We supply levelling equipment to builders and operators of grain stores, whose staff still walk on the heap with rakes.
We need a battery-driven grain surface levelling robot that drives over the stored grain and evens it out.

1. It drives, reverses and steers on loose rice, wheat, maize and soybeans without bogging down, and levels the surface as it goes.
2. It climbs heap slopes of 25 degrees and reaches 1.5 m/s on level grain.
3. It passes through store access hatches: at most 850 mm long, 700 mm wide and 350 mm high, over everything.
4. It weighs at most 25 kg with its battery, and one person can carry it by a single handle.
5. It works for 2 hours on a charge at an average draw of 400 W. The supply is 48 V, to suit the chargers in the stores.
6. The battery is changed on site, without tools, within 2 minutes.
7. Grain dust is everywhere. It must not reach the electrics or the drives, and their heat must still get out.
8. A stone or lump may jam a drive at full effort for a few seconds. Nothing may break or bend for good.
9. The store's host sends the path over 2.4 GHz Wi-Fi. Ultra-wideband anchors under the roof are there for positioning. The robot sends back a live picture of what lies ahead.
10. A remote stop, a lost link or a switch on the robot cuts the power to the drives.
11. Lights show from ahead and from behind that it is on.
12. We expect to take 300 a year.

**Design reasoning**

**1. Floating and levelling with the same part**

At 25 kg the robot weighs 245 N. Four 200 mm wheels, 50 wide with 60 mm of contact, press on the grain with 245 / 0.012 m² = 20 kPa, and they dig in when they slip. Two tracks float well, but they need a separate levelling tool, and kernels get between belt and rollers. I choose screws. Even if it sinks until the 40 mm hubs carry it, four hubs of 300 mm give 245 / 0.048 m² = 5 kPa, and the belly is still 80 mm above their underside. The blades drive and spread the grain at once.

The left screws are of one hand and the right ones of the other. Turned against each other they drive straight; a difference in speed steers.

**2. Two short screws a side, driven between them**

A jammed 200 mm screw at 27 N m takes 27 / 0.1 = 270 N at its rim; I compare it at mid-length. One 600 mm screw driven from its end puts 270 × 0.30 = 81 N m on its shaft, or needs an outer bearing in the grain. Two 300 mm screws on a through shaft put 270 × 0.164 = 44 N m on it where it leaves the drive. The gap between them is 116 mm. With end caps the length is 759 mm; a 420 mm track and 200 mm screws make 620 mm.

**3. Lead, speed and push**

A 400 mm lead at 333 rpm gives 2.2 m/s without slip. The slope asks for 25 × 9.81 × sin 25° = 104 N. Each side has 0.85 N m × 12 × 0.9 = 9.2 N m, so both push with 2 × 9.2 × 2π / 0.4 = 289 N without friction. If half is lost in the grain, 144 N remain. A longer lead gives speed but takes away push.

**4. Motors above the grain**

Each 48 V, 350 W brushless motor stands upright over its shaft, inside the hull. A 12:1 worm does the reduction in one stage, but its sliding mesh makes more heat in a sealed case and sets the motor off to one side. I use a planetary stage (18, 36 and 90 teeth, 6:1) in the leg and a 2:1 bevel set below it.

Two 6005 bearings, 53 mm apart at their middles, carry each shaft. With 270 N at a screw's middle the nearer one takes 270 × 234.5 / 53 = 1.2 kN, against a static rating of about 6.5 kN.

**5. Keeping the legs upright**

The 270 N acts at the blade's lowest point, 183 mm under the mid-thickness of the beam that joins the legs: 49 N m. A chassis of glass-filled nylon is about a tenth as stiff as aluminium and would creep. So a 6061 extrusion ties both legs and keeps this moment out of the plastic. Its plain section in the arms bears 49,000 × 16 / 15,700 = 50 MPa. Near the bolts I estimate 107 MPa and a roll of 0.6 degrees at each leg, still to be tested.

**6. Dust stays out, heat goes down**

A fan would draw in dust, so the hull is closed and breathes through one membrane vent. A foam ring is squeezed from 3 to 2 mm between the halves, and a rubber ring from 2.5 to 2 mm round each leg. Lip seals close both sides of each output. Nylon washers seal the six screw holes under handle and rear panel, which would otherwise let dust into the hull.

The motor flange is bolted through the beam onto a raised face of the leg, metal on metal, so heat flows to leg, case and screws in the grain. The speed controllers' bracket is bonded to a finned heat sink in the belly.

**7. Battery in the middle, out through the roof**

48 V × 18 Ah = 864 Wh, or 2.2 hours at 400 W. A drawer at the tail would put the 4.8 kg pack about 170 mm aft and shift the balance by 4.8 × 170 / 22.5 = 36 mm. In the middle it loads all screws alike. The hatch is about 156 × 228 mm for a pack of 140 × 170. A quarter-turn latch holds the lid and a quarter-turn wing stud the strap.

**8. Radio, sight and stop**

The upper shell is plastic, so the antennas lie under its roof and the positioning tag stands under the nose hood, above the metal near it. The camera looks through a window in the hood. Blue light guides edge nose and tail. The control board holds a contactor closed; the switch, a remote stop or a lost link drops it and cuts both drives.

**Making 300 a year**

- Injection moulding: chassis, handle, lid pull and end caps in PA6-GF30, upper shell in PC-ABS, lid in PC, rear panel in ABS, light guides in acrylic. They need draft and even walls, 3 mm in the hull.
- Investment casting: screws in A356. A blade that winds through 270 degrees won't leave a two-part mould.
- Die casting: bushings in A380, then turned and broached.
- Extrusion, sawn and milled: beam.
- Milling: legs, reducer cases, covers and heat sink in 6061, with bearing seats that can be reached along their axes.
- Turning: shafts, hubs, carriers and ring gears in 42CrMo4; suns, planets and pins in 16MnCr5, case-hardened, the gears hobbed first.
- Laser cutting and bending: tray, strap, bracket and camera plate in 5052.
- Painting: screws, sleeves, legs, reducer covers and heat sink. They touch the grain, so the coating must be one that its maker declares fit for contact with food; the model names only paint.
- Bought: motors, bevel sets, bearings, seals, controllers, battery, contactor, latch, camera, video link, tag and antennas.

**Assembly and service**

1. Put inserts, heat sink, leg seals and beam into the chassis.
2. Build each reducer with its leg, picking shims for the bevel set. Raise it from below, bolt it from above through the beam, then fit the motor.
3. Fit controllers, board and battery tray. Motor leads run through the hollow arms, signal leads along the tray; none crosses a driven joint.
4. Strap the battery down, unplugged.
5. Fit out the upper shell, plug in its leads, which allow 120 mm of lift, and close the hull with fifteen screws from below.
6. Pass the shafts through, add sleeves, keys and screws, and tighten the end nuts to 40 N m.
7. Take off the lid and plug in the battery.

To change a pack: turn the latch, lift off the lid, pull the plug, turn the stud, swing out the strap and lift the pack. A screw comes off after its cap and one nut.

**Check against the brief**

1. Driving and levelling on four grains: to be tested.
2. Slope: 144 N against 104 N if half the push is lost; to be tested. Speed: 2.2 m/s without slip, so 1.5 m/s allows 32% slip; to be tested.
3. Size: met, 759 × 620 × 315 mm.
4. Mass: met by this model, 22.5 kg. The larger pack named below makes it 23.3 kg and leaves 1.7 kg for brakes and stop receiver, to be checked once they are chosen. With the robot hanging nose down, 220 N pulls about 50 mm above the handle's feet: 11 N m, or about 220 N in each of the two front screws, 25 mm from the feet's rear edge; to be tested at the final weight.
5. Two hours at 400 W from 48 V: met with a new pack, 864 / 400 = 2.16 hours; once it has aged below 93% of its capacity, it misses. Whether the stores' chargers suit this pack's end voltage and plug is to be asked of the buyer.
6. Battery change: no tools, met; 2 minutes to be tested.
7. Dust and heat: hull, hatch, legs, outputs and the screw holes under handle and rear panel have seals; tightness and temperatures to be tested.
8. Jam: to be tested. The bevel teeth see an estimated 1,535 MPa of contact stress for those seconds. A lump near a screw's outer end bends the shaft harder than one at mid-length: 270 × 0.252 = 68 N m at the inner keyway. These sums leave out the blade's lengthwise push, up to 27 × 2π / 0.4 = 424 N, and the shock of the spinning rotor. With both, the stresses in shaft, teeth, legs and beam are to be worked out against their limits before release.
9. Wi-Fi, positioning and picture: provided; range in the store to be tested.
10. Stop: the switch drops the contactor, met; remote stop and lost link rely on the board's software alone, and a fault there can leave the drives live: missed.
11. Lights: provided at nose and tail; how well the rear one shows past the handle is to be tested.
12. 300 a year: the processes can make it, but whether moulds and dies pay at this number isn't shown; their cost per robot is to be worked out before they are ordered.

Trade-offs I don't accept yet: on the steepest slope only about 40 N is left for pushing grain; if that proves too little, the screws need a shorter lead, at the cost of speed. There is no parking brake, so a stopped robot may run down the heap. The blades' coating is still to be chosen; even one declared fit to touch food will wear, and how much of it ends up in the grain must be tested before release. The hull is sealed, but it has not been assessed for explosive dust atmospheres; that must be settled before use in stores classed as such.

To be done next; the model that follows has none of it yet, and 1 to 3 hold up its release, as do the jam's stresses and the blades' coating named above:

1. Add to each motor a spring-applied brake that closes when the contactor drops; its torque is to be worked out, and it costs mass and height.
2. Let a safety-rated stop receiver open the contactor's coil circuit without the board's software; it takes room in the hull, and its type, place and leads are to be worked out.
3. Have the robot assessed for the stores' dust zones; plastics and electrics may have to change.
4. Enlarge the pack to 21 Ah, which lasts two hours down to 800 / 1,008 = 79%; it adds about 0.8 kg and needs room, about 86 × 3 / 18 = 14 mm more height under the lid.

design.py (build123d, millimetres) builds the pieces and their assembly, and ends with product, the parts list, where each made piece names the folder of its shop programs. Its other words: bodies: what moves as one, the first standing still; joins: how the copies of a body hold; joints: a tree, each at 0 in the pose drawn; after: joints that move first; holds_by: the pair that keeps a setting, or hand, or load; loose: taken away before the rest moves; stops: copies that meet at the end of a range; couples: gears, screws, belts and cables; cables: drawn only; order: each copy with the way it comes from, and how far; show: about six seconds of the product at work; yearly: how many are made in a year; spec: the ratings, loads, sizes and flows of such a product; turn: leaves its place by turning; drives: what moves each axis. Part 1 of 4:

FILE: design.py
"""Grain surface levelling robot: a dust-tight hull between two through shafts, each with two screws. The nose points to -y."""

import math
from functools import cache

from build123d import *


# Axes
LENGTH, TRACK, AXLE_Z = 759, 420, 100
LEFT, RIGHT = -1, 1
SIDES = (LEFT, RIGHT)
FRONT_PHASE = {LEFT: 101, RIGHT: 115}  # of a blade at the screw's middle, from upright toward outboard
REAR_PHASE = {LEFT: 128, RIGHT: 115}

# Screws, bushings and caps
SCREW_R, SCREW_L, LEAD, SCREW_START = 100, 300, 400, 58
HUB_R, BLADE_CORNER, ROOT_BLEND = 20, 42, 40
BLADE_ROOT, BLADE_RIM = 7.6, 5.6  # across the section; the rim is 3 thick square to the blade
BLADE_START, WRAP = -45, 360 * SCREW_L / LEAD
SCREW_END = SCREW_START + SCREW_L
HUB_BORE, HUB_CORE, HUB_RECESS_D, HUB_RECESS, SEAT_END, BUSH_PRESS = 32, 31, 36.4, 8, 35, 0.05
BUSH_L, BUSH_FLANGE_D, BUSH_FLANGE, LUG_W, LUG_R, LUG_L = 29, 36, 4, 5, 18, 10
BUSH_WALL, BUSH_RIB, BUSH_LEAD, BUSH_NECK_D, BUSH_SEAT_Z, BUSH_STOCK, BUSH_DRAFT, BUSH_FILLET = 1.8, 2, 2, 31.7, 16, 0.4, 1.5, 0.8
BUSH_SUNK = HUB_RECESS - BUSH_FLANGE
CAP_R, CAP_WALL, CAP_EAR_R, CAP_EAR, CAP_SCREW_R, EAR_SUNK = 18, 2.2, 3.4, 2.2, 21.5, 4
CAP_H = LENGTH / 2 - SCREW_END

# Shafts and keys (DIN 6885)
SHAFT_D, SHAFT_PLAY, SHAFT_END, SHAFT_SHOULDER = 14, 0.03, 373, 351.5
SHAFT_THREAD, SHAFT_PITCH, RELIEF_D, RELIEF_W = 12, 1.75, 9.4, 3.5
KEY, KEY_SEAT, KEYWAY_R, KEY_L, HUB_KEY_L, KEY_Y = 5, 3, 9.3, 25, 50, (76, 338)
BUSH_KEYWAYS = {0: KEY + 0.05, 90: KEY + 1}  # angle and width: the first is D10 and drives, the second clears its key by 3.5 degrees each way
SLEEVE_D, SLEEVE_BORE, WASHER_T = 28, 14.2, 2.5

# Reducer case, about the shaft's axis
CASE_R, CASE_HALF, CASE_TOP, CASE_BORE, PINION_HOLE, PLUG_Z = 31, 35, 33, 47, 28, 16
PLUG_SEAT_D, PLUG_SEAT, PLUG_RING = 8.2, 5, (4.2, 8, 1)  # the grease plug's head lies flush, on a copper ring
COVER_T, COVER_EDGE, COVER_BOSS_D, COVER_BOSS, COVER_SCREW_R = 4, 1, 42, 3.5, 27
COVER_TOP = CASE_TOP - 0.5  # the leg's foot stands on the case alone
COVER_SPIGOT, COVER_RELIEF_D, COVER_HOLE, SEAL_D, SEAL_W, SEAL_FLOOR = 2, 41, 26, 37, 5, 5.5
OUTPUT_D, OUTPUT_HALF, OUTPUT_COLLAR_D, OUTPUT_BEARING_W, OUTPUT_FLANGE_D, OUTPUT_FLANGE = 25, 44, 28, 12, 40, 3
TENON_W, TENON_PLAY, TENON_FLOOR, TENON_ROOM = 8, 0.04, 14.5, 0.3  # the crown gear's tenon and its slot in the hub's flange
# Shims are picked in steps of 0.05 to set both bevel gears to their marked distances, with 0.05 of end float at most; these are the middle sizes
CROWN_SHIM, PINION_SHIM, FLOAT_SHIM = 0.5, 0.5, 0.3
COVER_SPIGOT_D, OUTPUT_BEARING_Y = CASE_BORE - 0.04, CASE_HALF - COVER_SPIGOT - CROWN_SHIM - OUTPUT_BEARING_W
SLEEVE_L = SCREW_START + BUSH_SUNK - OUTPUT_HALF

# Gearing, 6 : 1 planetary and 2 : 1 bevel; heights above the shaft's axis
MODULE, SUN_TEETH, PLANET_TEETH, RING_TEETH, BACKLASH = 0.5, 18, 36, 90, 0.05
BEVEL_MODULE, PINION_TEETH, CROWN_TEETH, BEVEL_FACE = 1.5, 15, 30, 8
CROWN_FRONT, CROWN_BACK, PINION_FRONT, PINION_BACK, PINION_HUB_D = 8.8, 17, 15.9, 23.5, 18
PLANET_R = MODULE * (SUN_TEETH + PLANET_TEETH) / 2
PLANET_RATIO, BEVEL_RATIO = 1 + RING_TEETH / SUN_TEETH, CROWN_TEETH / PINION_TEETH
PLANET_ANGLES = (0, 120, 240)
RING_D, RING_W, RING_TIP_R, RING_PRESS, RING_Z = 49.5, 9.3, 22.1, 0.06, 71.5  # the ring's knurl passes clear through the seat of the motor's pilot
RING_TOP = RING_Z + RING_W
PLANET_W, PLANET_BORE, PLANET_Z, SUN_W, SUN_Z = 8, 9, 72.6, 8, 73
SUN_SHANK_D, SUN_SHANK_L, SUN_FLAT, SUN_PLAY, SUN_LEAD = 7, 12, 2.7, 0.025, 0.4
PIN_D, PIN_TIP_D, PIN_PRESS = 6, 5, 0.03
CARRIER_D, CARRIER_Z, CARRIER_T, CARRIER_COLLAR_D, CARRIER_SINK_D, CARRIER_SINK = 39, 65.5, 7, 20, 16, 5
JOURNAL_D, HEX, HEX_PLAY, PINION_THREAD, CARRIER_WASHER = 15, 12, 0.04, 13, (5.3, 15, 2)
INPUT_BEARING_D, INPUT_BEARING_W, INPUT_BEARING_Z, SPACER_WALL, SPACER_PLAY = 32, 9, (27, 51), 1.7, 0.1
SPACER_Z, JOURNAL_TOP = (z + INPUT_BEARING_W for z in INPUT_BEARING_Z)
SPACER_L, LOWER_SEAT_Z, UPPER_SEAT_Z = INPUT_BEARING_Z[1] - SPACER_Z, SPACER_Z + FLOAT_SHIM, INPUT_BEARING_Z[1] - 0.3  # the lower bearing locates the pinion, the upper one floats
CARRIER_TOP = CARRIER_Z + CARRIER_T
CARRIER_SEAT = CARRIER_TOP - CARRIER_SINK
PINION_TOP = CARRIER_SEAT - PINION_SHIM

# Leg, heights above the shaft's axis
LEG_X, LEG_Y, LEG_CORNER, LEG_TOP, LEG_FOOT = 32, 42, 3, 75, 6
GUSSET_Y, GUSSET_X, GUSSET_KNEE, GUSSET_TIP, GUSSET_EDGE, GUSSET_HEEL, FLUTE_R, CASE_SCREW = 16, 50, 52, 71, 2.5, 4, 5.5, (26, 30)
LEG_RIB_Y, LEG_RIB_X, LEG_FILLET, SPIGOT_D, CARRIER_ROOM_D, CARRIER_ROOM_Z = 13, 43, 6.5, 59, 42, 63
MOTOR_BOLT_R, BEAM_BOLT, LEG_PIN_X, LEG_PIN_D, LEG_PIN_L, LEG_PIN_DEEP = 35, (-51, 8), -61, 4, 10, 6
PLATFORM_HALF, PLATFORM_CORNER, PLATFORM_TAIL, PLATFORM_PLAY = 30.5, 9, (-66, 13), 0.5
LEG_SEAL_T, LEG_SEAL_GAP, LEG_SEAL_W, LEG_SEAL_GRIP = 2.5, 2, 4.5, 0.2  # the beam squeezes the rubber by a fifth, and with it the chassis onto the leg

# Hull: heights, and half outlines as (x, y, corner radius) from nose to tail
WALL, BELLY_Z, ARM_UNDER_Z, KEEL_Z, RIM_Z, SEAM_Z, SHOULDER_Z, ARM_TOP_Z = 3, 160, AXLE_Z + LEG_TOP, 189, 194, 196, 204, 221
BAND_INSET, DRAFT, BOSS_DRAFT, BOSS_R = 0.4, 1, 0.6, 4.7
ARM_RAKE, ARM_RISE, LEDGE_TOP = 0.06, 0.02, 228  # the arm's top climbs toward the tail and toward the hull
ARM_TOP_INSETS = (16, 16, 16, 14, 15, 15, 11, 18, 18, 9, 14)  # of each edge of the rim, at LEDGE_TOP
ARM_UNDER_INSETS = (25, 22, 18, 7, 9, 9, 7, 18, 23, 9, 14)
NOSE = [(0, -281, 400), (66, -276, 34), (107, -196, 25)]
HIP, WAIST = (128, 144, 70), (53, 227.5)
ARM_CORNER, ARM_TIP, ARM_SPREAD, ARM_ROOT_R = (256, 44), 280, 0.25, 22
HULL = [*NOSE, HIP, (*WAIST, 30), (0, 235, 150)]
TAIL = [(*WAIST, 8), (53, 247, 10), (0, 254, 150)]
SIDE_LEANS, BELLY_INSETS, BELLY_EDGE_R = (12, 14, 14.5, 19, 27), (40, 35, 28, 36, 36), 14
ROOF, ROOF_RADII, ROOF_CROWN = [(-300, 213), (-174, 280), (-70, 293), (115, 299), (245, 269)], (120, 900, 450), 320
CHEEK = [(93, -127, 272), (101, -184, 229.5), (63, -268, 224)]
HOOD_TOP, HOOD_HALF, HOOD_FRONT, HOOD_RAKE, HOOD_LEAN, HOOD_CORNER, HOOD_BACK = 277, 39, -221, 22, 26, 9, -172
HOOD_BLENDS = [(-231, 2.5), (-221, 8), (-204, 8), (-188, 3)]  # y, and how far the blend at its foot reaches out
WINDOW, WINDOW_T, WINDOW_LAP = [(0, -27.5, 300), (47, -31, 2), (36, -6, 6)], 1.5, 2.5
TURRET_R, TURRET_TOP_R, TURRET_TOP, TURRET_CHAMFER, TURRET_BLEND, DISC_D, DISC_T = 44, 33, 264, 10, 4, 52, 1
BUTTON_Y, BUTTON_Z, BUTTON_D, BUTTON_BOSS_R, BUTTON_SEAT = 193, 283, 16, 14, 9
GUIDE_H, GUIDE_PROUD, GUIDE_END = 11.5, 1, -196
LIP_INSET, LIP_T, LIP_H, LIP_LEAD, HULL_SEAL_T = 4.3, 1.5, 5, 0.7, 3  # the halves may differ by 1.1 a side, and the foam is squeezed by a third
TAIL_RIBS, TAIL_RIB_W, TAIL_RIB_H = [(230.5, 66), (234.5, 54)], 2.6, 1.2  # y and length of each
ARM_BLEND, ARM_SEAM = 6, (121, 160)  # the seam along the arm's top: from, to

# Belly
GROOVE_PITCH, GROOVE_W, GROOVE_DEEP, SLOT_W = 7.5, 1.6, 0.6, 3
PLAIN_FIELD = (33, 40, 65)  # without grooves: y, width, length
FRONT_VENT, REAR_VENT = (-168, 35, 9), (128, 44, 15)  # y, length, number of slots
VENT_DEEP, VENT_FLOOR, VENT_LAP = 3, 2, 3  # the front slots are blind
SINK_RIM, SINK_PLAY, SINK_LAP, SINK_FLANGE, SINK_SLOT, SINK_PAD, SINK_PAD_R, SINK_POCKET = 2.5, 0.3, 7.5, 3, 6.5, (66, 50), 3, (10, 3.6)
SINK_FLANGE_Z = BELLY_Z + WALL + SEAM_Z - RIM_Z
BREATHER_Y, BREATHER_SUNK, BELLY_DENT = -68, 5, (-46, 12, 1.2)  # the dent: y, length, depth
HULL_SCREWS = [(0, -236, 228), (41, -205, 241), (69, -129, 246), (125, -42, 200), (125, 42, 200), (262.5, 0, 200), (89, 116, 252), (32, 189, 250)]  # x, y, height of the joint
POCKET_R, POST_WALL, POST_FLOOR, POST_HOLE, SMALL_WASHER_T = 5.1, 2.2, 3, 5.2, 0.8
INSERT_L, INSERT_HEAD_D, INSERT_HEAD = 8, 8, 1  # the posts bear on the heads of the shell's inserts, so that no screw draws its insert out

# Lid, rear panel and handle
DECK = 10  # under the roof
LID_FRONT = [(0, -162, 42), (130, -85, 0)]
LIGHT_LINE = [(130, 103, 0), (67.5, 128.5, 6), (56, 171, 9), (0, 181, 170)]
LID_TAIL, LID_INSETS, LID_SKIRT = [(53, 134.4, 5), (52, 148, 4)], (0.8, 0, 9.8, 0, -0.6), 2.2
REAR_GUIDE_W, REAR_GUIDE_H, REAR_GUIDE_END, PANEL_RIM = 3.2, 6, 102, (3.7, 7.5)
GRIP_NOTCH, GRIP_DEEP = [(120, -60, 0), (75, -45, 14), (83, 35, 14), (120, 50, 0)], 3.6
LID_SEAM, LID_SEAM_W, LID_SEAM_DEEP = [(79, -101, 10), (83, 103, 12), (52, 103, 2), (47, 120, 3), (0, 129, 150)], 1.2, 0.5
LID_CROSS_Y, LID_RIDGE, LID_STEP, LID_STUDS, LID_STUD_D = -106, (10, -33, 56), (40, 139, 1), [(0, -118), (65, 110)], (4, 6.5)  # ridges: x, from, to; the tail's step: x, y, depth
LID_CREASES = [((12, -118), (24, -136)), ((0, -121), (0, -130)), ((43, 124), (43, 138))]  # short seams on the right half: from, to
LID_TAIL_SEAM_Y, LID_NOTCH_Y, LID_NOTCH_L, LID_NOTCH_DEEP = 134, (-87, -24, 23, 82), 15, 0.8
PULL_Y, PULL_L, PULL_W, PULL_PLINTH, PULL_T = 100, 77, 17, 1.4, 4.6
PULL_HUB_D, PULL_HUB, PULL_PIN_D, PULL_PIN_L = 14, 5, 2, 12
LATCH_D, LATCH_SQUARE, LATCH_FLANGE, LATCH_BOSS, LATCH_SEAT, LATCH_TURN = 12, 15, 1.8, 20, -7.4, 90  # heights above the roof
SPINDLE_D, SPINDLE_SQUARE, SPINDLE_GRIP, CAM_Z, CAM_T, CAM_W, CAM_REACH, CAM_LAND, CAM_RAMP = 8.5, 6, 8, -15.7, 2, 12, 19, 0.7, 25
PULL_Z = PULL_PLINTH + 0.2
PULL_PIN_Z, LATCH_TOP = PULL_Z - PULL_HUB / 2, PULL_Z - PULL_HUB - 0.2
LATCH_FLOOR = LATCH_TOP - LATCH_FLANGE
LID_PIVOT, LID_TILT, TOE_W, TOE_REACH, TOE_DEPTHS, TOE_RAKE, TOE_PLAY = (0, -154, 282), 45, 20, 4.5, (4.2, 7.2), 10, 0.2
TOE_POCKET, TOE_POCKET_Z, TOE_POCKET_WALL, POCKET_FLOOR_T = (TOE_W / 2 + 0.4, -160.5, -152.5), 268, 2.4, 1  # half its width, front and back
HATCH = [(50, -115, 12), (77, -92, 12), (78, 96, 12), (48, 113, 12)]
HATCH_SEAL, SEAL_RIB_DEEP, HATCH_SEAL_T = (2, 7), 7.3, 4  # the rib squeezes the foam by a third, with about 35 N
WELL_FRONT, WELL_Z, PANEL_T, SCOOP_TOP, SCOOP_RUN, SCOOP_RIBS, SCOOP_RIB_PITCH = (69, 123, 0), 260, 2.2, 285, 24, 17, 5.4
PANEL_SCREW, PANEL_WASHER, LAMP_AT = (24.3, 157), (3.2, 7, 0.5), (-75, 123.5, 277)
MAGNETS, MAGNET_D, MAGNET_T, MAGNET_BOSS, LID_LIFT = [(20, -131, 277.5), (93, 96, 275.5)], 12, 3, 7.7, 80  # where the faces of each pair meet
HANDLE = [(0, 237, 220), (53, 229, 9), (62, 171, 7), (84, 155, 7), (69, 251, 20), (0, 264, 240)]
HANDLE_TOP, HANDLE_H, HANDLE_KNEE, HANDLE_RISE, HANDLE_EDGE_R, HANDLE_SEAM_Y = 315, 17, 249, 23, 6, 217
FOOT_Z, FOOT_END, FOOT_SCREWS, FOOT_BOSS, WALL_TIE = 256, 196, [(73.5, 171.4), (70.9, 188.2)], 4.3, (59.3, 169.3, 266)

# Inside the hull
BEAM_Z, BEAM_T, BEAM_SKIM, BEAM_HALF, BEAM_SCREW, BEAM_EAR_R = ARM_UNDER_Z + WALL + LEG_SEAL_GAP, 6, 0.5, 21, (48, 26), 6  # both faces of its ends are milled, to 6 +-0.05
BEAM_BAR, BEAM_WING, BOX_HALF, BOX_WALL, BOX_Z, FLANGE_TOP = 255, 45, 20, 4, 164, 203  # half the length of its extruded bar, and the section
BOX_END, FLANGE_SPAN, BEAM_ROOT_R = 85, (75, 168), 5  # where its slopes of 45 degrees begin
DECK_LOW, DECK_HIGH, BEAM_BORE = BEAM_Z - BEAM_SKIM, BEAM_Z + BEAM_T + BEAM_SKIM, SPIGOT_D + 0.3
MOTOR_Z, O_RING_D, O_RING_CORD, O_RING_GLAND = BEAM_Z + BEAM_T, 53, 2.5, 2
MOTOR_D, MOTOR_L, MOTOR_FLANGE_D, MOTOR_FLANGE, MOTOR_PILOT_D, MOTOR_PILOT, MOTOR_SHAFT_D = 58, 72, 79, 6, 50, 5, 12
PLATFORM_TOP, SPIGOT_TOP, O_RING_Z = BEAM_Z - AXLE_Z, MOTOR_Z - AXLE_Z - 0.3, MOTOR_Z - AXLE_Z - O_RING_GLAND
MOTOR_LEAD_X, MOTOR_LEAD_Y, MOTOR_LEAD_Z = -31, 12, 20
BATTERY, BATTERY_EDGE_R, PLUG_AT, PLUG = (140, 170, 86), 6, (40, 76), (22, 16, 11)
CUSHION_T, CUSHION_W, CUSHION_Y, CUSHION_SEAM = 4, 30, (-50, 50), 1
SHEET, BEND_R = 2, 2
TRAY_Z = 184
BATTERY_Z = TRAY_Z + SHEET + CUSHION_T
TRAY_X, TRAY_Y, TRAY_SIDE_H, TRAY_SIDE_L, TRAY_END_W, TRAY_FRONT_H, TRAY_REAR_H, EAR_Y = 74, 86, 36, 140, 40, 82, 103, -112
STRAP_W, STRAP_EDGE_H, STRAP_EDGE_Y, TAB_W, TAB_SHOULDER, TAB_END, TAB_SLOT = 32, 9, (-60, 78), 24, TRAY_Y - 0.5, 92.5, (25, 2.8)
STRAP_Z = BATTERY_Z + BATTERY[2] + CUSHION_T - 1  # it squeezes the cushions by 1
STUD_Y, STUD_D, STUD_NECK, STUD_ROOM, STUD_WING, CATCH_T, CATCH_W = -102, 5, 3.7, 10, (22, 4, 15), 0.6, 16
STRAP_FOOT_Z = TRAY_Z + TRAY_FRONT_H + CATCH_T
TIE_Y, TIE_Z, TIE_PITCH, TIE_HOLE, TIE_W, TIE_T, TIE_SPAN, TIE_DEPTHS = 25, 204, 18, 4, 2.5, 1, 14.9, (3.5, 10.8)
BRACKET_Y, BRACKET_Z, BRACKET_L, BRACKET_X, BRACKET_H, BRACKET_SCREWS = 133, 172, 90, 39, 64, [(23, -40), (23, 34)]
CONTROLLER, CONTROLLER_Z, CONTROLLER_HOLE, FUSE_Y, CONTACTOR_Y, EAR_HOLE_X = (52, 56, 20), 36, (30, 23), -21, 11, 21
TERMINAL, SOCKET_ROWS, FUSE_H, CONTACTOR_H = (16, 13), (-9, 3), 26, 38
BOARD, BOARD_AT, BOARD_HOLE, BOARD_CORNER = (104, 92, 1.6), (0, -140, 172), (47, 41), 4
SOCKETS = {"supply": (-35, 27), "left bus": (-21, 27), "right bus": (21, 27), "coil": (35, 27)}
SOCKETS |= {"switch": (-36, 40), "rear light": (-24, 40), "nose light": (23, 40), "video": (35, 40), "tag": (11, 40)}  # these five lie under the hatch
RADIO_AT, RADIO_SOCKET = (-24, -31.5), (-6, -5, 3.2)  # the Wi-Fi module on the board, and its coaxial socket
CAMERA_PLATE, CAMERA_PLATE_Z, CAMERA_Y, CAMERA_BOSS, CAMERA_HOLE_X, LINK_Y, LINK_HOLE_X = (60, -216, -150), 247, -206, (24, -192), 10, -166, 18
TAG, TAG_Y, TAG_HOLE_X = (22, 6, 23), -176, 25  # the ultra-wideband tag stands on the camera plate, with its antenna above all metal near it
ANTENNA, ANTENNA_Y, ANTENNA_ANGLE = (28, 9, 0.5), -147.5, 10  # stuck under the roof, so many degrees round its crown
LEAD_CLIP_Y, LEAD_CLIP_Z = (60, -60), 246

TAP_DRILL = {3: 2.5, 4: 3.3, 5: 4.2}
CLEARANCE = {3: 3.4, 4: 4.5, 5: 5.5}
CLINCH_HOLE = {3: 4.2, 4: 5.4}
COVER_THREAD, CASE_THREAD, MOTOR_THREAD, BEAM_THREAD, CAP_THREAD = (7.5, 10), (12, 15), (14.5, 17.5), (15.5, 18.5), (7.5, 9.5)  # thread and drill depths
LEAD_IN, EDGE = 0.5, 0.4
UP = (Align.CENTER, Align.CENTER, Align.MIN)
DOWN = (Align.CENTER, Align.CENTER, Align.MAX)


def tan(degrees):
    return math.tan(math.radians(degrees))


def polar(radius, degrees):
    return radius * math.cos(math.radians(degrees)), radius * math.sin(math.radians(degrees))


def mirrored(points):
    """The points on both sides of the middle plane."""
    return [(side * x, *rest) for x, *rest in points for side in (SIDES if x else (RIGHT,))]


def four(x, y):
    return [(a * x, b * y) for a in SIDES for b in SIDES]


def profile(*points):
    """A half section (radius, height), to be revolved about z."""
    return Face(Wire.make_polygon([(r, 0, z) for r, z in points]))


def tube_profile(bore, outside, length, edge=EDGE):
    """The half section of a ring with all four edges broken."""
    a, b = bore / 2, outside / 2
    return profile((a, edge), (a + edge, 0), (b - edge, 0), (b, edge), (b, length - edge), (b - edge, length), (a + edge, length), (a, length - edge))


def tapped_hole(size, thread, depth):
    """The room of a blind metric thread and its drill, from z = 0 upward."""
    core = TAP_DRILL[size] / 2
    return Solid.revolve(profile((0, 0), (size / 2, 0), (size / 2, thread), (core, thread), (core, depth), (0, depth + core * tan(20))), 360, Axis.Z)


def reamed_hole(diameter, depth):
    """The room of a blind reamed hole and its drill, from z = 0 upward."""
    r, core = diameter / 2, diameter / 2 - 0.1
    return Solid.revolve(profile((0, 0), (r, 0), (r, depth), (core, depth), (core, depth + 1), (0, depth + 1 + core * tan(20))), 360, Axis.Z)


def hexagon(across_flats, low, high):
    return Solid.extrude(Face(Wire.make_polygon([(*polar(across_flats / math.sqrt(3), a), low) for a in range(0, 360, 60)])), (0, 0, high - low))


def ring(corners, z=0, inset=0):
    """A closed outline through anticlockwise corners (x, y, radius), its edges moved in by inset (one number, or one for each edge)."""
    count = len(corners)
    insets = list(inset) if isinstance(inset, (list, tuple)) else [inset] * count
    points = [Vector(x, y, z) for x, y, _ in corners]
    ways = [(points[(k + 1) % count] - points[k]).normalized() for k in range(count)]
    bends = []
    for k, (_, _, radius) in enumerate(corners):
        before, after, a, b = ways[k - 1], ways[k], insets[k - 1], insets[k]
        turn = before.cross(after).Z
        corner = points[k] + (after * a - before * b) / turn
        radius = radius and max(radius - math.copysign(1, turn) * min(a, b), 0.6 * radius)
        half = math.radians(before.get_angle(after)) / 2
        middle = corner + (after - before).normalized() * radius * (1 / math.cos(half) - 1)
        bends.append((corner - before * radius * math.tan(half), middle, corner + after * radius * math.tan(half), radius))
    edges = []
    for k, (start, middle, end, radius) in enumerate(bends):
        edges += [Edge.make_three_point_arc(start, middle, end)] if radius else []
        edges.append(Edge.make_line(end, bends[(k + 1) % count][0]))
    return Wire(edges)


def plan(half, z=0, inset=0):
    """A symmetric outline from its right half; a list of insets runs along that half, with those of the edges that cross the middle at its ends."""
    whole = [*half, *((-x, y, r) for x, y, r in half[::-1] if x)]
    if isinstance(inset, (list, tuple)):
        front, back = (inset[:1] if half[0][0] else []), (inset[-1:] if half[-1][0] else [])
        along = inset[len(front) : len(inset) - len(back)]
        inset = [*along, *back, *along[::-1], *front]
    return ring(whole, z, inset)


def stack(half, *levels):
    """A solid through the outline at several (height, inset)."""
    return Solid.make_loft([plan(half, z, inset) for z, inset in levels], ruled=True)


def moved(inset, more):
    return [i + more for i in inset] if isinstance(inset, (list, tuple)) else inset + more


def drafted(half, low, high, inset=0, draft=DRAFT):
    """A prism on the outline that narrows upward by the draft; inset holds at the low end."""
    more = (high - low) * tan(draft)
    return stack(half, (low, inset), (high, moved(inset, more)))


def post(x, y, root, tip, radius, draft=DRAFT):
    """A round boss or core pin of that radius at its tip, wider toward its root."""
    foot = Plane((x, y, root), z_dir=(0, 0, tip - root))
    return Solid.make_cone(radius + abs(tip - root) * tan(draft), radius, abs(tip - root), foot)


def pin(x, y, start, end, diameter):
    return Solid.make_cylinder(diameter / 2, abs(end - start), Plane((x, y, min(start, end))))


def insert_core(x, y, mouth, end, size=4):
    """The tapered hole of a boss for a heat-set insert, cored to the height end."""
    mouth_r, length = (size + 1) / 2 + size * tan(BOSS_DRAFT), abs(end - mouth)
    points = [(0, 0), (mouth_r, 0), (mouth_r - length * tan(BOSS_DRAFT), length), (0, length)]
    return Plane((x, y, mouth), z_dir=(0, 0, end - mouth)).location * Solid.revolve(profile(*points), 360, Axis.Z)


def pilot_core(x, y, mouth, end):
    """The room for a 2.9 tapping screw."""
    return post(x, y, mouth, end, 1.2 - abs(end - mouth) * tan(BOSS_DRAFT), BOSS_DRAFT)


def rib(x0, x1, y0, y1, root, tip, draft=DRAFT):
    """A wall with those sizes at its tip, thicker toward its root."""
    corners = [(min(x0, x1), min(y0, y1), 0), (max(x0, x1), min(y0, y1), 0), (max(x0, x1), max(y0, y1), 0), (min(x0, x1), max(y0, y1), 0)]
    return Solid.make_loft([ring(corners, root, -abs(tip - root) * tan(draft)), ring(corners, tip)], ruled=True)


def block(x0, x1, y0, y1, z0, z1):
    return Solid.make_box(abs(x1 - x0), abs(y1 - y0), abs(z1 - z0), Plane((min(x0, x1), min(y0, y1), min(z0, z1))))


def both_sides(solid):
    return [solid, solid.mirror(Plane.YZ)]


# The hull's skin


def arm_root(way):
    """Where the arm's front (-1) or rear (1) edge meets the hull's side."""
    slope = (HIP[0] - NOSE[-1][0]) / (HIP[1] - NOSE[-1][1])
    y = way * (ARM_CORNER[1] + ARM_SPREAD * (ARM_CORNER[0] - HIP[0] + slope * HIP[1])) / (1 + way * ARM_SPREAD * slope)
    return HIP[0] + slope * (y - HIP[1]), y, ARM_ROOT_R


RIM = [*NOSE, arm_root(-1), (ARM_CORNER[0], -ARM_CORNER[1], 7), (ARM_TIP, 0, 14), (*ARM_CORNER, 7), arm_root(1), HIP, *TAIL]
RECESS = [*LID_FRONT, *LIGHT_LINE]
LID = [*LID_FRONT, LIGHT_LINE[0], *LID_TAIL]
WELL = [WELL_FRONT, *LIGHT_LINE[2:]]


@cache
def sky(depth=0):
    """All that lies above the crowned roof, lowered by depth."""
    with BuildPart() as above:
        with BuildLine(Plane.YZ) as spine:
            FilletPolyline(*ROOF, radius=ROOF_RADII)
        rise = Vector(0, ROOF[1][0] - ROOF[0][0], ROOF[1][1] - ROOF[0][1])
        with BuildSketch(Plane((0, *ROOF[0]), x_dir=(1, 0, 0), z_dir=-rise)):
            Rectangle(280, 130)
            with Locations((0, -ROOF_CROWN)):
                Circle(ROOF_CROWN - depth, mode=Mode.SUBTRACT)
        sweep(path=spine.wire())
    return above.part.solid()


@cache
def hull_sides(wall=0):
    """The hull's leaning sides, from the shoulder up."""
    inset, z = BAND_INSET + 1.03 * wall, SHOULDER_Z - wall / 4
    return stack(HULL, (z, inset), (z + 104, [inset + 104 * tan(lean) for lean in SIDE_LEANS]))


def window_plane(depth=0):
    """The hood's raked front, x across and y up from its top edge."""
    return Plane((0, HOOD_FRONT, HOOD_TOP), x_dir=(1, 0, 0), z_dir=(0, *polar(1, 180 - HOOD_RAKE))).offset(-depth)


def window_room(outer, inner, inset):
    """The room on the window's outline between two depths behind the hood's front; it opens toward the nose."""
    flare = [inset - (inner - outer) * tan(angle) for angle in (HOOD_RAKE + 2 * DRAFT, DRAFT, DRAFT)]  # the sill is drafted for the mould's slide
    return window_plane().location * stack(WINDOW, (-inner, inset), (-outer, flare))


@cache
def hood(wall=0):
    low = 42
    corners = [(HOOD_HALF + low * tan(HOOD_LEAN), HOOD_TOP - low, 0), (HOOD_HALF, HOOD_TOP, HOOD_CORNER)]
    with BuildPart() as bulge:
        extrude(Face(Plane.XZ.offset(-HOOD_BACK).location * plan(corners, 0, wall)), 80, dir=(0, -1, 0))
        split(bisect_by=window_plane(wall), keep=Keep.BOTTOM)
        if not wall:
            fillet(faces().sort_by(Axis.Y)[0].edges().sort_by(Axis.Z)[1:], 3)
    return bulge.part.solid()


def hood_blend():
    """The hollow blend between the hood's right side and the roof; its edges lie a little under both."""
    down, sunk, sections = Vector(tan(HOOD_LEAN), 0, -1).normalized(), Vector(-0.15, 0, -0.15), []
    on_roof = lambda start, way: max((point for point, _ in sky().find_intersection_points(Axis(start, way))), key=lambda point: point.dot(way))
    for y, reach in HOOD_BLENDS:
        foot = on_roof((HOOD_HALF, y, HOOD_TOP), down)
        side, roof = foot - down * reach + sunk, on_roof(foot + Vector(reach, 0, 5), Vector(0, 0, -1)) + sunk
        sections.append(Wire([Edge.make_tangent_arc(side, down, roof), Edge.make_line(roof, foot + 10 * sunk), Edge.make_line(foot + 10 * sunk, side)]))
    return Solid.make_loft(sections)


def roof_layer(solid, top, bottom):
    """What lies of the solid between two depths under the roof."""
    return (solid & sky(bottom)) - sky(top)


def arm_plane(wall=0):
    """The right arm's top, about its motor's axis."""
    return Plane((TRACK / 2, 0, ARM_TOP_Z - wall), x_dir=(1, 0, -ARM_RISE), z_dir=(ARM_RISE, -ARM_RAKE, 1))


def arm_top(wall=0):
    """What lies under the right arm's top, with the round cap over its motor."""
    top, knee = TURRET_TOP - wall, TURRET_TOP - TURRET_CHAMFER - 0.4 * wall
    deck = arm_plane(wall)
    with BuildPart() as cap:
        with BuildSketch(Plane.XZ.shift_origin((TRACK / 2, 0, 0))) as half:
            Polygon((0, 210), (TURRET_R - wall, 210), (TURRET_R - wall - 1.5, knee), (TURRET_TOP_R - 0.4 * wall, top), (0, top), align=None)
            fillet(half.vertices().group_by(Axis.Y)[1], 3)
        revolve(axis=Axis((TRACK / 2, 0, 0), (0, 0, 1)))
        with Locations(deck):
            Box(240, 200, 40, align=DOWN)
        fillet(faces().filter_by(GeomType.CONE).sort_by(Axis.Z)[0].edges().filter_by(lambda edge: abs(deck.to_local_coords(edge @ 0.5).Z) < 0.01), TURRET_BLEND)
    return cap.part.solid()


def ledge(wall=0):
    """The chamfered edge of arms and tail, above the shoulder."""
    inset, z = BAND_INSET + 1.03 * wall, SHOULDER_Z - wall / 4
    return stack(RIM, (z, inset), (LEDGE_TOP - wall, moved(ARM_TOP_INSETS, 0.6 * wall)))


@cache
def shell_body(wall=0):
    """The upper shell as one solid; with wall, the room inside it."""
    inset, z = BAND_INSET + 1.03 * wall, SHOULDER_Z - wall / 4
    a, b, c = map(Vector, CHEEK)
    cheek = Plane(a, z_dir=(c - a).cross(b - a)).offset(-wall)
    cheek_cut = Solid.make_box(300, 300, 60, cheek).translate(-(cheek.x_dir + cheek.y_dir) * 150)
    over_arm = block(100, 290, -90, 90, 212, 280) - arm_top(wall)
    with BuildPart() as body:
        add([ledge(wall), *both_sides(post(TRACK / 2, 0, 208, 270, TURRET_R - wall - 0.5))])
        add(both_sides(over_arm), mode=Mode.SUBTRACT)
        add(stack(RIM, (SEAM_Z - wall, inset - BAND_INSET), (z, inset)))
        add(hull_sides(wall).cut(sky(wall), *both_sides(cheek_cut)))
        on_arm = lambda point: abs(arm_plane(wall).to_local_coords(Vector(abs(point.X), point.Y, point.Z)).Z) < 0.01
        fillet(edges().filter_by(lambda edge: on_arm(edge @ 0.5) and abs((edge @ 0.5).X) < HIP[0] and edge.length > 100), ARM_BLEND + wall)
        add([hood(wall), *([] if wall else both_sides(hood_blend())), post(0, BUTTON_Y, BUTTON_Z - 60, BUTTON_Z - wall, BUTTON_BOSS_R - wall, 8)])
        add(drafted(HANDLE, z - 1, FOOT_Z - wall, wall - 1) & rib(-100, 100, 100, FOOT_END - wall, z - 2, FOOT_Z))  # seats of the handle
        add(drafted(RECESS, 255, 310, 0.3 - wall, -DRAFT) & sky(DECK + wall), mode=Mode.SUBTRACT)
        add(drafted(WELL, WELL_Z - wall, 310, moved((0, PANEL_RIM[0], PANEL_RIM[0]), -wall), -DRAFT), mode=Mode.SUBTRACT)
        add(drafted(HANDLE, FOOT_Z - wall, 300, -0.4 - wall, -DRAFT), mode=Mode.SUBTRACT)
    return body.part.solid()


@cache
def chassis_body(wall=0):
    """The chassis as one solid; with wall, the room inside it."""
    inset, z = BAND_INSET + wall, KEEL_Z + 0.4 * wall
    with BuildPart() as body:
        add(stack(HULL, (BELLY_Z + wall, moved(BELLY_INSETS, 0.45 * wall)), (z, inset)))
        fillet(faces().sort_by(Axis.Z)[0].edges(), BELLY_EDGE_R - wall)
        add([stack(RIM, (ARM_UNDER_Z + wall, moved(ARM_UNDER_INSETS, 0.55 * wall)), (z, inset)), stack(RIM, (z, inset), (RIM_Z + wall, wall))])
    return body.part.solid()


def nose_notch(grow=0):
    """Where the front light guide stands for the shell's wall."""
    return rib(-130, 130, -300, GUIDE_END + grow, SEAM_Z - 4, SEAM_Z + GUIDE_H + 0.1 + grow)


def toe_plane():
    """At the lid's tip, y rising aft along its toe."""
    return Plane(LID_PIVOT, x_dir=(1, 0, 0), z_dir=(0, *polar(1, 90 + TOE_RAKE)))


def toe_pocket():
    """The room for the lid's toe in the front wall of its recess, cored from below."""
    half, front, back = TOE_POCKET
    return rib(-half, half, front, back, TOE_POCKET_Z - 1, LID_PIVOT[2] - 2, 3) & toe_plane().location * block(-30, 30, -30, 30, -40, TOE_PLAY - TOE_DEPTHS[0])


def toe_box():
    half, front, back = TOE_POCKET
    return rib(-half - TOE_POCKET_WALL, half + TOE_POCKET_WALL, front - TOE_POCKET_WALL, back + TOE_POCKET_WALL, 300, TOE_POCKET_Z)


def make_upper_shell():
    screws = mirrored(HULL_SCREWS)
    bosses = [post(x, y, 300, z + INSERT_HEAD, BOSS_R, BOSS_DRAFT) - insert_core(x, y, z + INSERT_HEAD, 300) for x, y, z in screws]
    bosses += [post(x, y, 280, CAMERA_PLATE_Z + SHEET, 3.1) - pilot_core(x, y, CAMERA_PLATE_Z + SHEET, 280) for x, y in mirrored([CAMERA_BOSS])]
    bosses.append(toe_box())
    bosses += [post(x, y, 300, z, 3.6) for x, y, z in mirrored([WALL_TIE])]  # where the deck's wall meets the handle's seat
    with BuildPart() as shell:
        add(shell_body())
        add(shell_body(WALL).cut(*bosses, post(0, BUTTON_Y, 290, BUTTON_Z - BUTTON_SEAT, BUTTON_D / 2 + 2.5)), mode=Mode.SUBTRACT)
        add([post(x, y, z - 12, z - 0.2, MAGNET_BOSS) & sky(DECK + 1) for x, y, z in mirrored(MAGNETS)])
        for y, length in TAIL_RIBS:
            with BuildSketch(Plane.XY.offset(LEDGE_TOP)), Locations((0, y)):
                SlotOverall(length, TAIL_RIB_W)
            extrude(amount=TAIL_RIB_H, taper=20)
        add(both_sides(arm_plane().location * rib(*(x - TRACK / 2 for x in ARM_SEAM), -LID_SEAM_W / 2, LID_SEAM_W / 2, 1, -LID_SEAM_DEEP, 10)), mode=Mode.SUBTRACT)
        add([nose_notch(), window_room(-5, WINDOW_T, 0), drafted(HATCH, 262, 300, 0.2, -DRAFT), toe_pocket()], mode=Mode.SUBTRACT)
        holes = [window_room(0, WALL + 0.5, WINDOW_LAP), pin(0, BUTTON_Y, 262, 290, BUTTON_D + 0.2)]
        holes += [pin(x, y, z - MAGNET_T, z, MAGNET_D + 0.2) for x, y, z in mirrored(MAGNETS)]
        holes += [pin(x, y, FOOT_Z - 5, FOOT_Z + 1, 4.5) for x, y in mirrored(FOOT_SCREWS)]
        holes += [pin(x, y, WELL_Z - 5, WELL_Z + 1, 3.2) for x, y in mirrored([PANEL_SCREW])]
        holes.append(pin(*LAMP_AT[:2], LAMP_AT[2] - 8, LAMP_AT[2] + 2, 2.8))  # for the rear light's lead, sealed with silicone
        holes += [pin(side * TRACK / 2, 0, TURRET_TOP - DISC_T, 270, DISC_D + 1) for side in SIDES]
        add(holes, mode=Mode.SUBTRACT)
    return shell.part


def make_pocket_floor():
    """Shuts the toe's pocket off from the hull."""
    half, front, back = TOE_POCKET
    with BuildPart() as plate:
        with BuildSketch(), Locations((0, (front + back) / 2)):
            RectangleRounded(2 * (half + TOE_POCKET_WALL), back - front + 2 * TOE_POCKET_WALL, 1)
        extrude(amount=POCKET_FLOOR_T)
    return plate.part


def leg_bolts():
    """The tapped holes in a leg's top, from its axis: four for the motor, two for the beam."""
    return [polar(MOTOR_BOLT_R, a) for a in (0, 90, 180, 270)], [(BEAM_BOLT[0], way * BEAM_BOLT[1]) for way in SIDES]


def leg_platform():
    """The outline of the raised face round a leg's bolts. It reaches through chassis and seal to the beam, so that metal is clamped on metal and the motor's heat flows out."""
    tip, (end, width) = PLATFORM_HALF * math.sqrt(2), PLATFORM_TAIL
    half = [(0, tip, PLATFORM_CORNER), (width - tip, width, LEG_FILLET), (end, width, LEG_CORNER)]
    return [(tip, 0, PLATFORM_CORNER), *half, *((x, -y, r) for x, y, r in half[::-1])]


def vent_outline(vent, grow, z=0):
    """Round a field of slots, about its middle."""
    x, y = ((vent[2] - 1) * GROOVE_PITCH + SLOT_W) / 2, vent[1] / 2
    return plan([(x, -y, SLOT_W / 2), (x, y, SLOT_W / 2)], z, -grow)


def vent_slots(vent):
    with BuildSketch(mode=Mode.PRIVATE) as slots:
        with GridLocations(GROOVE_PITCH, 1, vent[2], 1):
            SlotOverall(vent[1], SLOT_W, rotation=90)
    return slots.sketch


def bracket_screws():
    return [(x, BRACKET_Y + y) for x, y in mirrored(BRACKET_SCREWS)]


def switchgear_screws():
    return [(side * EAR_HOLE_X, BRACKET_Y + y) for y in (FUSE_Y, CONTACTOR_Y) for side in SIDES]


def board_screws():
    return [(BOARD_AT[0] + x, BOARD_AT[1] + y) for x, y in four(*BOARD_HOLE)]


def screw_posts(wall):
    """The chassis' hollow posts for the hull screws: the pockets, grown by wall (as a share of their own)."""
    posts = [post(x, y, BELLY_Z - 5, z - POST_FLOOR * (1 - wall), POCKET_R + POST_WALL * wall) for x, y, z in mirrored(HULL_SCREWS)]
    return [*posts, post(0, BREATHER_Y, BELLY_Z - 5, BELLY_Z + BREATHER_SUNK + WALL * wall, 9.5 + WALL * wall)]


def make_chassis():
    floor = BELLY_Z + WALL - 1
    standing = screw_posts(1) + [post(x, y, floor, DECK_LOW, BOSS_R) for x, y in four(*BEAM_SCREW)]
    standing += [post(x, y, floor, BRACKET_Z, BOSS_R) for x, y in bracket_screws()] + [post(x, y, floor, BOARD_AT[2], 3.9) for x, y in board_screws()]
    standing.append(Pos(Y=FRONT_VENT[0]) * Solid.make_loft([vent_outline(FRONT_VENT, VENT_LAP + 1, floor), vent_outline(FRONT_VENT, VENT_LAP, BELLY_Z + VENT_DEEP + VENT_FLOOR)], ruled=True))
    for way in SIDES:  # the battery well's walls carry the tray
        standing.append(rib(-70, 70, way * 82, way * 83.6, floor, TRAY_Z))
        standing += [rib(side * 69.2, side * 70.8, way * (BEAM_HALF + 3), way * 84.4, floor, TRAY_Z) for side in SIDES]
    lip = drafted(RIM, KEEL_Z - 5, RIM_Z + LIP_H, LIP_INSET + LIP_T + 0.3, -DRAFT)
    with BuildPart() as chassis:
        add(chassis_body())
        add(stack(RIM, (RIM_Z, LIP_INSET), (RIM_Z + LIP_H - 2, LIP_INSET + 0.05), (RIM_Z + LIP_H, LIP_INSET + LIP_LEAD)))
        add((chassis_body(WALL) & lip.fuse(block(-300, 300, -300, 300, BELLY_Z, KEEL_Z - 5))).cut(*standing), mode=Mode.SUBTRACT)
        add(stack(RIM, (RIM_Z + 1, LIP_INSET + LIP_T + 0.1), (RIM_Z + LIP_H + 1, LIP_INSET + LIP_T)), mode=Mode.SUBTRACT)
        add([pad & block(-300, 300, -300, 300, RIM_Z - 3, 300) for pad in screw_posts(1)[:-1]])
        add(screw_posts(0), mode=Mode.SUBTRACT)
        with BuildSketch(Plane.XY.offset(BELLY_Z - 1)):
            with GridLocations(GROOVE_PITCH, 1, 27, 1):
                Rectangle(GROOVE_W, 520)
            with Locations((0, PLAIN_FIELD[0])):
                Rectangle(*PLAIN_FIELD[1:], mode=Mode.SUBTRACT)
        extrude(amount=1 + GROOVE_DEEP, mode=Mode.SUBTRACT)
        extrude(Pos(0, FRONT_VENT[0], BELLY_Z) * vent_slots(FRONT_VENT), VENT_DEEP, mode=Mode.SUBTRACT)
        extrude(Pos(0, REAR_VENT[0], BELLY_Z) * Face(vent_outline(REAR_VENT, SINK_RIM + SINK_PLAY)), WALL, dir=(0, 0, 1), mode=Mode.SUBTRACT)
        with BuildSketch(Plane.XY.offset(BELLY_Z)), Locations((0, BELLY_DENT[0])):
            SlotOverall(BELLY_DENT[1], SLOT_W, rotation=90)
        extrude(amount=BELLY_DENT[2], mode=Mode.SUBTRACT)
        holes = [pin(x, y, z - 5, z + 1, POST_HOLE) for x, y, z in mirrored(HULL_SCREWS)] + [pin(0, BREATHER_Y, BELLY_Z, BEAM_Z, 12.3)]
        holes += [insert_core(x, y, DECK_LOW, floor + 1) for x, y in four(*BEAM_SCREW)] + [insert_core(x, y, BRACKET_Z, floor + 1) for x, y in bracket_screws()]
        holes += [insert_core(x, y, BOARD_AT[2], floor + 1, 3) for x, y in board_screws()]
        holes += both_sides(Pos(TRACK / 2) * Solid.extrude(Face(ring(leg_platform(), ARM_UNDER_Z - 1, -PLATFORM_PLAY)), (0, 0, WALL + 2)))
        add(holes, mode=Mode.SUBTRACT)
    return chassis.part


def make_leg_seal():
    """Grips the leg's platform all round, between the chassis' floor and the beam."""
    with BuildPart() as seal:
        extrude(Face(ring(leg_platform(), 0, -LEG_SEAL_W), [ring(leg_platform(), 0, LEG_SEAL_GRIP)]), LEG_SEAL_T, dir=(0, 0, 1))
    return seal.part


def make_hull_seal():
    with BuildPart() as seal:
        extrude(Face(plan(RIM, 0, 0.2), [plan(RIM, 0, LIP_INSET - 0.1)]), HULL_SEAL_T, dir=(0, 0, 1))
    return seal.part


def make_front_light_guide():
    with BuildPart() as guide:
        add(drafted(HULL, SEAM_Z, SEAM_Z + GUIDE_H, -GUIDE_PROUD, 2))
        add(drafted(HULL, SEAM_Z, SEAM_Z + GUIDE_H, WALL, -DRAFT), mode=Mode.SUBTRACT)
        add(rib(-130, 130, -300, GUIDE_END - 0.2, SEAM_Z - 1, SEAM_Z + GUIDE_H + 1), mode=Mode.INTERSECT)
    return guide.part


def make_light_strip():
    low = RIM_Z + LIP_H + 1.5
    inset = WALL - (low - SEAM_Z) * tan(DRAFT) + 0.03
    with BuildPart() as strip:
        add(drafted(HULL, low, low + 6, inset, -DRAFT))
        add(drafted(HULL, low, low + 6, inset + 1.3, -DRAFT), mode=Mode.SUBTRACT)
        add(block(-130, 130, -300, GUIDE_END - 10, low - 1, low + 7), mode=Mode.INTERSECT)
    return strip.part


def make_window():
    with BuildPart() as pane:
        extrude(Face(plan(WINDOW, 0, 0.3)), WINDOW_T, dir=(0, 0, 1))
    return pane.part


def make_motor_cap():
    with BuildPart() as disc:
        Cylinder(DISC_D / 2, DISC_T, align=UP)
    return disc.part


def make_heat_sink():
    """Closes the belly's rear vent, whose slots it carries, and lies under the speed controllers' bracket."""
    flange, top = SINK_FLANGE_Z - BELLY_Z, BRACKET_Z - BELLY_Z
    with BuildPart() as sink:
        extrude(Face(vent_outline(REAR_VENT, SINK_RIM)), flange, dir=(0, 0, 1))
        extrude(Face(vent_outline(REAR_VENT, SINK_LAP, flange)), SINK_FLANGE, dir=(0, 0, 1))
        with BuildSketch(Plane.XY.offset(flange)):
            RectangleRounded(*SINK_PAD, SINK_PAD_R)
        extrude(amount=top - flange)
        extrude(vent_slots(REAR_VENT), SINK_SLOT, mode=Mode.SUBTRACT)
        add([pin(x, y - REAR_VENT[0], top - SINK_POCKET[1], top, SINK_POCKET[0]) for x, y in switchgear_screws()], mode=Mode.SUBTRACT)  # for the bracket's nuts
    return sink.part


def make_sink_seal():
    with BuildPart() as seal:
        extrude(Face(vent_outline(REAR_VENT, SINK_LAP), [vent_outline(REAR_VENT, SINK_RIM + SINK_PLAY)]), HULL_SEAL_T, dir=(0, 0, 1))
    return seal.part


# Lid, rear panel and handle


def pull_outline(y=0):
    corner = PULL_W / 2 - 0.5
    return [(PULL_W / 2, y - PULL_L / 2, corner), (PULL_W / 2, y + PULL_L / 2, corner)]


def crest_centre():
    """The centre of the rear arc of the roof's middle line."""
    before, corner, after = (Vector(0, *point) for point in ROOF[2:])
    ways = [(point - corner).normalized() for point in (before, after)]
    return corner + (ways[0] + ways[1]).normalized() * ROOF_RADII[-1] / math.sin(math.radians(ways[0].get_angle(ways[1]) / 2))


def ridge(lift):
    """What lies under that arc, raised by lift."""
    return Solid.make_cylinder(ROOF_RADII[-1] + lift, 100, Plane(crest_centre() - Vector(50), x_dir=(0, 0, -1), z_dir=(1, 0, 0)))

def latch_plane(lift=0):
    """Touches the roof on the latch's axis, y aft."""
    centre, radius = crest_centre(), ROOF_RADII[-1]
    up = Vector(0, *polar(1, math.degrees(math.acos((PULL_Y - centre.Y) / radius))))
    return Plane(centre + up * (radius + lift), x_dir=(1, 0, 0), z_dir=up)


def under_toe(depth):
    """What lies more than depth under the lid's tip, as wide as its toe."""
    return block(-TOE_W / 2, TOE_W / 2, LID_PIVOT[1] - TOE_REACH, LID_PIVOT[1] + 4.5, 255, 300) & toe_plane().location * block(-30, 30, -30, 30, -40, -depth)


def lid_room(wall):
    """The room inside the lid's skirt, which is open at the tail."""
    return drafted(LID, 255, 305, [i + wall for i in LID_INSETS[:-1]] + [-4]) & hull_sides(wall)


def grips(grow):
    """Prisms on the outlines of the lid's two finger notches."""
    return both_sides(Solid.make_loft([ring(GRIP_NOTCH[::-1], 265, 1.5 - grow), ring(GRIP_NOTCH[::-1], 300, -1.5 - grow)], ruled=True))


def crease(start, end):
    """A prism on a straight seam."""
    way = Vector(end) - Vector(start)
    return Plane(start, x_dir=way, z_dir=(0, 0, 1)).location * block(0, way.length, -LID_SEAM_W / 2, LID_SEAM_W / 2, 270, 305)


def lid_marks():
    """Prisms on the seams of the lid's top and round its three studs."""
    w, tail = LID_SEAM_W / 2, LID_CREASES[-1][0][0]
    seam = drafted(LID_SEAM, 270, 305, -w, 0) - drafted(LID_SEAM, 269, 306, w, 0)
    rings = [pin(x, y, 270, 305, LID_STUD_D[1]) - pin(x, y, 270, 305, LID_STUD_D[0]) for x, y in mirrored(LID_STUDS)]
    creases = [crease(*ends) for line in LID_CREASES for ends in zip(*(mirrored([point]) for point in line))]
    creases += [crease((side * tail, LID_TAIL_SEAM_Y), (side * (PULL_W / 2 + 3), LID_TAIL_SEAM_Y)) for side in SIDES]
    return [seam, crease((-82, LID_CROSS_Y), (82, LID_CROSS_Y)), *rings, *creases]


def square(size, corner):
    return [(size / 2, -size / 2, corner), (size / 2, size / 2, corner)]


def latch_well(grow=0):
    """Takes the pull's hub, and keeps the latch's square collar from turning."""
    return drafted(square(LATCH_SQUARE + 0.2, 1), LATCH_FLOOR - grow, PULL_Z + 2, -grow, -5)


def make_lid():
    middle, (x, front, back), (half, edge, drop) = sum(HATCH_SEAL) / 2, LID_RIDGE, LID_STEP
    seal_rib = drafted(HATCH, 270, 300, -middle - 0.7, -DRAFT) - drafted(HATCH, 269, 301, 0.7 - middle)
    ridges = [roof_layer(prism, -LID_SEAM_DEEP, 1) for prism in both_sides(block(x - LID_SEAM_W, x + LID_SEAM_W, front, back, 285, 305))]
    pads = [grip & sky(GRIP_DEEP + LID_SKIRT) for grip in grips(LID_SKIRT)]
    notches = [notch for y in LID_NOTCH_Y for notch in both_sides(rib(85, 130, y - LID_NOTCH_L / 2, y + LID_NOTCH_L / 2, 295, 255) - hull_sides(LID_NOTCH_DEEP))]
    with BuildPart() as lid:
        add(roof_layer(drafted(LID, 255, 305, LID_INSETS) & hull_sides(), 0, DECK - 0.3))
        add([drafted(pull_outline(PULL_Y), 288, 310, -1.4) & ridge(PULL_PLINTH) & sky(1), *ridges, under_toe(TOE_DEPTHS[0])])
        add([grip & sky(GRIP_DEEP) for grip in grips(0)] + [mark & sky(LID_SEAM_DEEP) for mark in lid_marks()] + notches, mode=Mode.SUBTRACT)
        add(drafted([(half - 4, edge + 1, 3), (half + 4, edge + 15, 0)], 280, 305, 0, 0) & sky(drop), mode=Mode.SUBTRACT)
        add([(lid_room(LID_SKIRT) - sky(WALL)).cut(seal_rib & sky(SEAL_RIB_DEEP), *pads), under_toe(TOE_DEPTHS[1])], mode=Mode.SUBTRACT)
        add([post(x, y, z + 14, z + 0.2, MAGNET_BOSS) - sky(WALL - 1) for x, y, z in mirrored(MAGNETS)])
        add([pin(x, y, z, z + MAGNET_T, MAGNET_D + 0.2) for x, y, z in mirrored(MAGNETS)], mode=Mode.SUBTRACT)
        with Locations(latch_plane()):
            add(drafted(square(LATCH_BOSS, 3), LATCH_SEAT, 1 - WALL, 0, -5))
            add([post(0, 0, LATCH_FLOOR + 1, LATCH_SEAT, LATCH_D / 2 + 0.1, 5), latch_well()], mode=Mode.SUBTRACT)
    return lid.part


def cross_hole(z):
    """For the pull's spring pin."""
    return Solid.make_cylinder(PULL_PIN_D / 2, PULL_W, Plane((-PULL_W / 2, 0, z), z_dir=(1, 0, 0)))


def pull_blank():
    """As moulded, without its cross hole."""
    with BuildPart() as pull:
        add(drafted(pull_outline(), 0, PULL_T))
        fillet(faces().sort_by(Axis.Z)[-1].edges(), 1.5)
        add(post(0, 0, 0, -PULL_HUB, PULL_HUB_D / 2))
        with Locations((0, 0, -PULL_HUB)):
            Box(SPINDLE_SQUARE + 0.1, SPINDLE_SQUARE + 0.1, SPINDLE_GRIP, align=UP, mode=Mode.SUBTRACT)
    return pull.part


def make_lid_pull():
    """The handle of the lid's latch: along the hull it is locked, across it open. Its hub is pinned on the spindle's square."""
    with BuildPart() as pull:
        add(pull_blank())
        add(cross_hole(PULL_PIN_Z - PULL_Z), mode=Mode.SUBTRACT)
    return pull.part


def make_latch_housing():
    r, end = LATCH_D / 2, CAM_Z + CAM_T + 0.1
    with BuildPart() as housing:
        revolve(profile((0, end), (r - 0.6, end), (r, end + 0.6), (r, LATCH_FLOOR), (0, LATCH_FLOOR)), Axis.Z)
        extrude(Face(plan(square(LATCH_SQUARE, 1), LATCH_FLOOR)), LATCH_FLANGE, dir=(0, 0, 1))
        add(pin(0, 0, end, LATCH_TOP, SPINDLE_D + 0.06), mode=Mode.SUBTRACT)
    return housing.part


def make_latch_spindle():
    shoulder = PULL_Z - PULL_HUB
    with BuildPart() as spindle:
        add(pin(0, 0, CAM_Z + CAM_T, shoulder, SPINDLE_D))
        with Locations((0, 0, CAM_Z + 0.2)):
            Box(SPINDLE_SQUARE, SPINDLE_SQUARE, shoulder + SPINDLE_GRIP - CAM_Z - 0.3, align=UP)
        add([pin(0, 0, CAM_Z, CAM_Z + 8, 4), cross_hole(PULL_PIN_Z)], mode=Mode.SUBTRACT)
    return spindle.part


def make_latch_cam():
    """Turns in under the hatch's rear edge, its ramp first."""
    with BuildPart() as cam:
        with BuildSketch():
            with Locations((0, (CAM_REACH - CAM_W / 2) / 2)):
                SlotOverall(CAM_REACH + CAM_W / 2, CAM_W, rotation=90)
            Rectangle(SPINDLE_SQUARE + 0.1, SPINDLE_SQUARE + 0.1, mode=Mode.SUBTRACT)
        extrude(amount=CAM_T)
        split(bisect_by=Plane((CAM_W / 2, 0, CAM_LAND), z_dir=(tan(CAM_RAMP), 0, 1)), keep=Keep.BOTTOM)
    return cam.part


def make_hatch_seal():
    with BuildPart() as tape:
        add(roof_layer(drafted(HATCH, 262, 300, -HATCH_SEAL[1], 0) - drafted(HATCH, 261, 301, -HATCH_SEAL[0], 0), DECK - HATCH_SEAL_T, DECK - 0.02))
    return tape.part


def light_band(outer, inner, top=0, bottom=DECK):
    """A band along the rear light's line, between two insets and two depths under the roof."""
    band = drafted(RECESS, 265, 300, outer, BOSS_DRAFT) - drafted(RECESS, 264, 301, inner, -BOSS_DRAFT)
    return roof_layer(band & block(-120, 120, 90, 200, 260, 305), top, bottom - 0.04)


def rear_light(top, bottom):
    with BuildPart() as layer:
        add(light_band(0.2, 0.2 + REAR_GUIDE_W, top, bottom))
        add(rib(-REAR_GUIDE_END, REAR_GUIDE_END, 80, 200, 260, 300), mode=Mode.INTERSECT)
    return layer.part


def make_rear_light_guide():
    return rear_light(0, REAR_GUIDE_H)


def make_rear_light_strip():
    """Lies on the deck and shines up into the whole length of the guide."""
    return rear_light(REAR_GUIDE_H, DECK)


def scoop(wall=0, lift=0):
    """The hollow that lets fingers under the lid's tail; with wall, its outside."""
    side = PANEL_RIM[1] - wall
    levels = [(WELL_Z + PANEL_T - wall, (-6, side + 0.6, side + SCOOP_RUN + 0.6 * wall)), (SCOOP_TOP - wall / 2, (-6, side, side)), (305, (-6, side - 0.5, side - 0.5))]
    return stack(WELL, *((z + lift, inset) for z, inset in levels))


def under_scoop(inset):
    return drafted(WELL, WELL_Z, 305, (-3, inset, inset)) - sky(2)


def behind_deck():
    """What lies behind the well's front wall."""
    return rib(-100, 100, WELL_FRONT[1] + 0.3, 200, 305, WELL_Z - 1)


def make_rear_panel():
    ribs = [rib(x - 0.6, x + 0.6, 148, 180, 255, 300, 0) for x in ((k - SCOOP_RIBS // 2) * SCOOP_RIB_PITCH for k in range(SCOOP_RIBS))]
    with BuildPart() as panel:
        add(light_band(PANEL_RIM[0] - 0.1, PANEL_RIM[1] + 0.7) - (under_scoop(PANEL_RIM[1] - 1.2) & block(-90, 90, WELL_FRONT[1] + 15, 200, 250, 300)))
        add(light_band(0.2, PANEL_RIM[0] + 1) - rib(-REAR_GUIDE_END - 0.8, REAR_GUIDE_END + 0.8, 80, 200, 300, 260))
        add(hull_sides(), mode=Mode.INTERSECT)
        add(((scoop(PANEL_T) & behind_deck()) - sky(0.3)).fuse(*(post(x, y, SCOOP_TOP - 5, WELL_Z, 3.1) for x, y in mirrored([PANEL_SCREW]))))
        add(scoop().cut(*(part - scoop(lift=1.2) - sky(1) for part in ribs)), mode=Mode.SUBTRACT)
        add([pilot_core(x, y, WELL_Z, WELL_Z + 8.5) for x, y in mirrored([PANEL_SCREW])], mode=Mode.SUBTRACT)
    return panel.part


def handle_height(y):
    return HANDLE_TOP - (HANDLE_KNEE - y) * tan(HANDLE_RISE)


def under_handle(lift=0):
    """All that lies under the handle's lower edge."""
    with BuildPart() as room:
        with BuildSketch(Plane.YZ) as side:
            edge = [(280, handle_height(280) - HANDLE_H - 2), (FOOT_END + 16, handle_height(FOOT_END + 16) - HANDLE_H), (FOOT_END, FOOT_Z), (130, FOOT_Z)]
            Polygon((130, 230), (280, 230), *((y, z + lift) for y, z in edge), align=None)
            fillet(side.vertices().sort_by_distance((edge[1][0], edge[1][1], 0))[0], 20)
        extrude(amount=120, both=True)
    return room.part.solid()
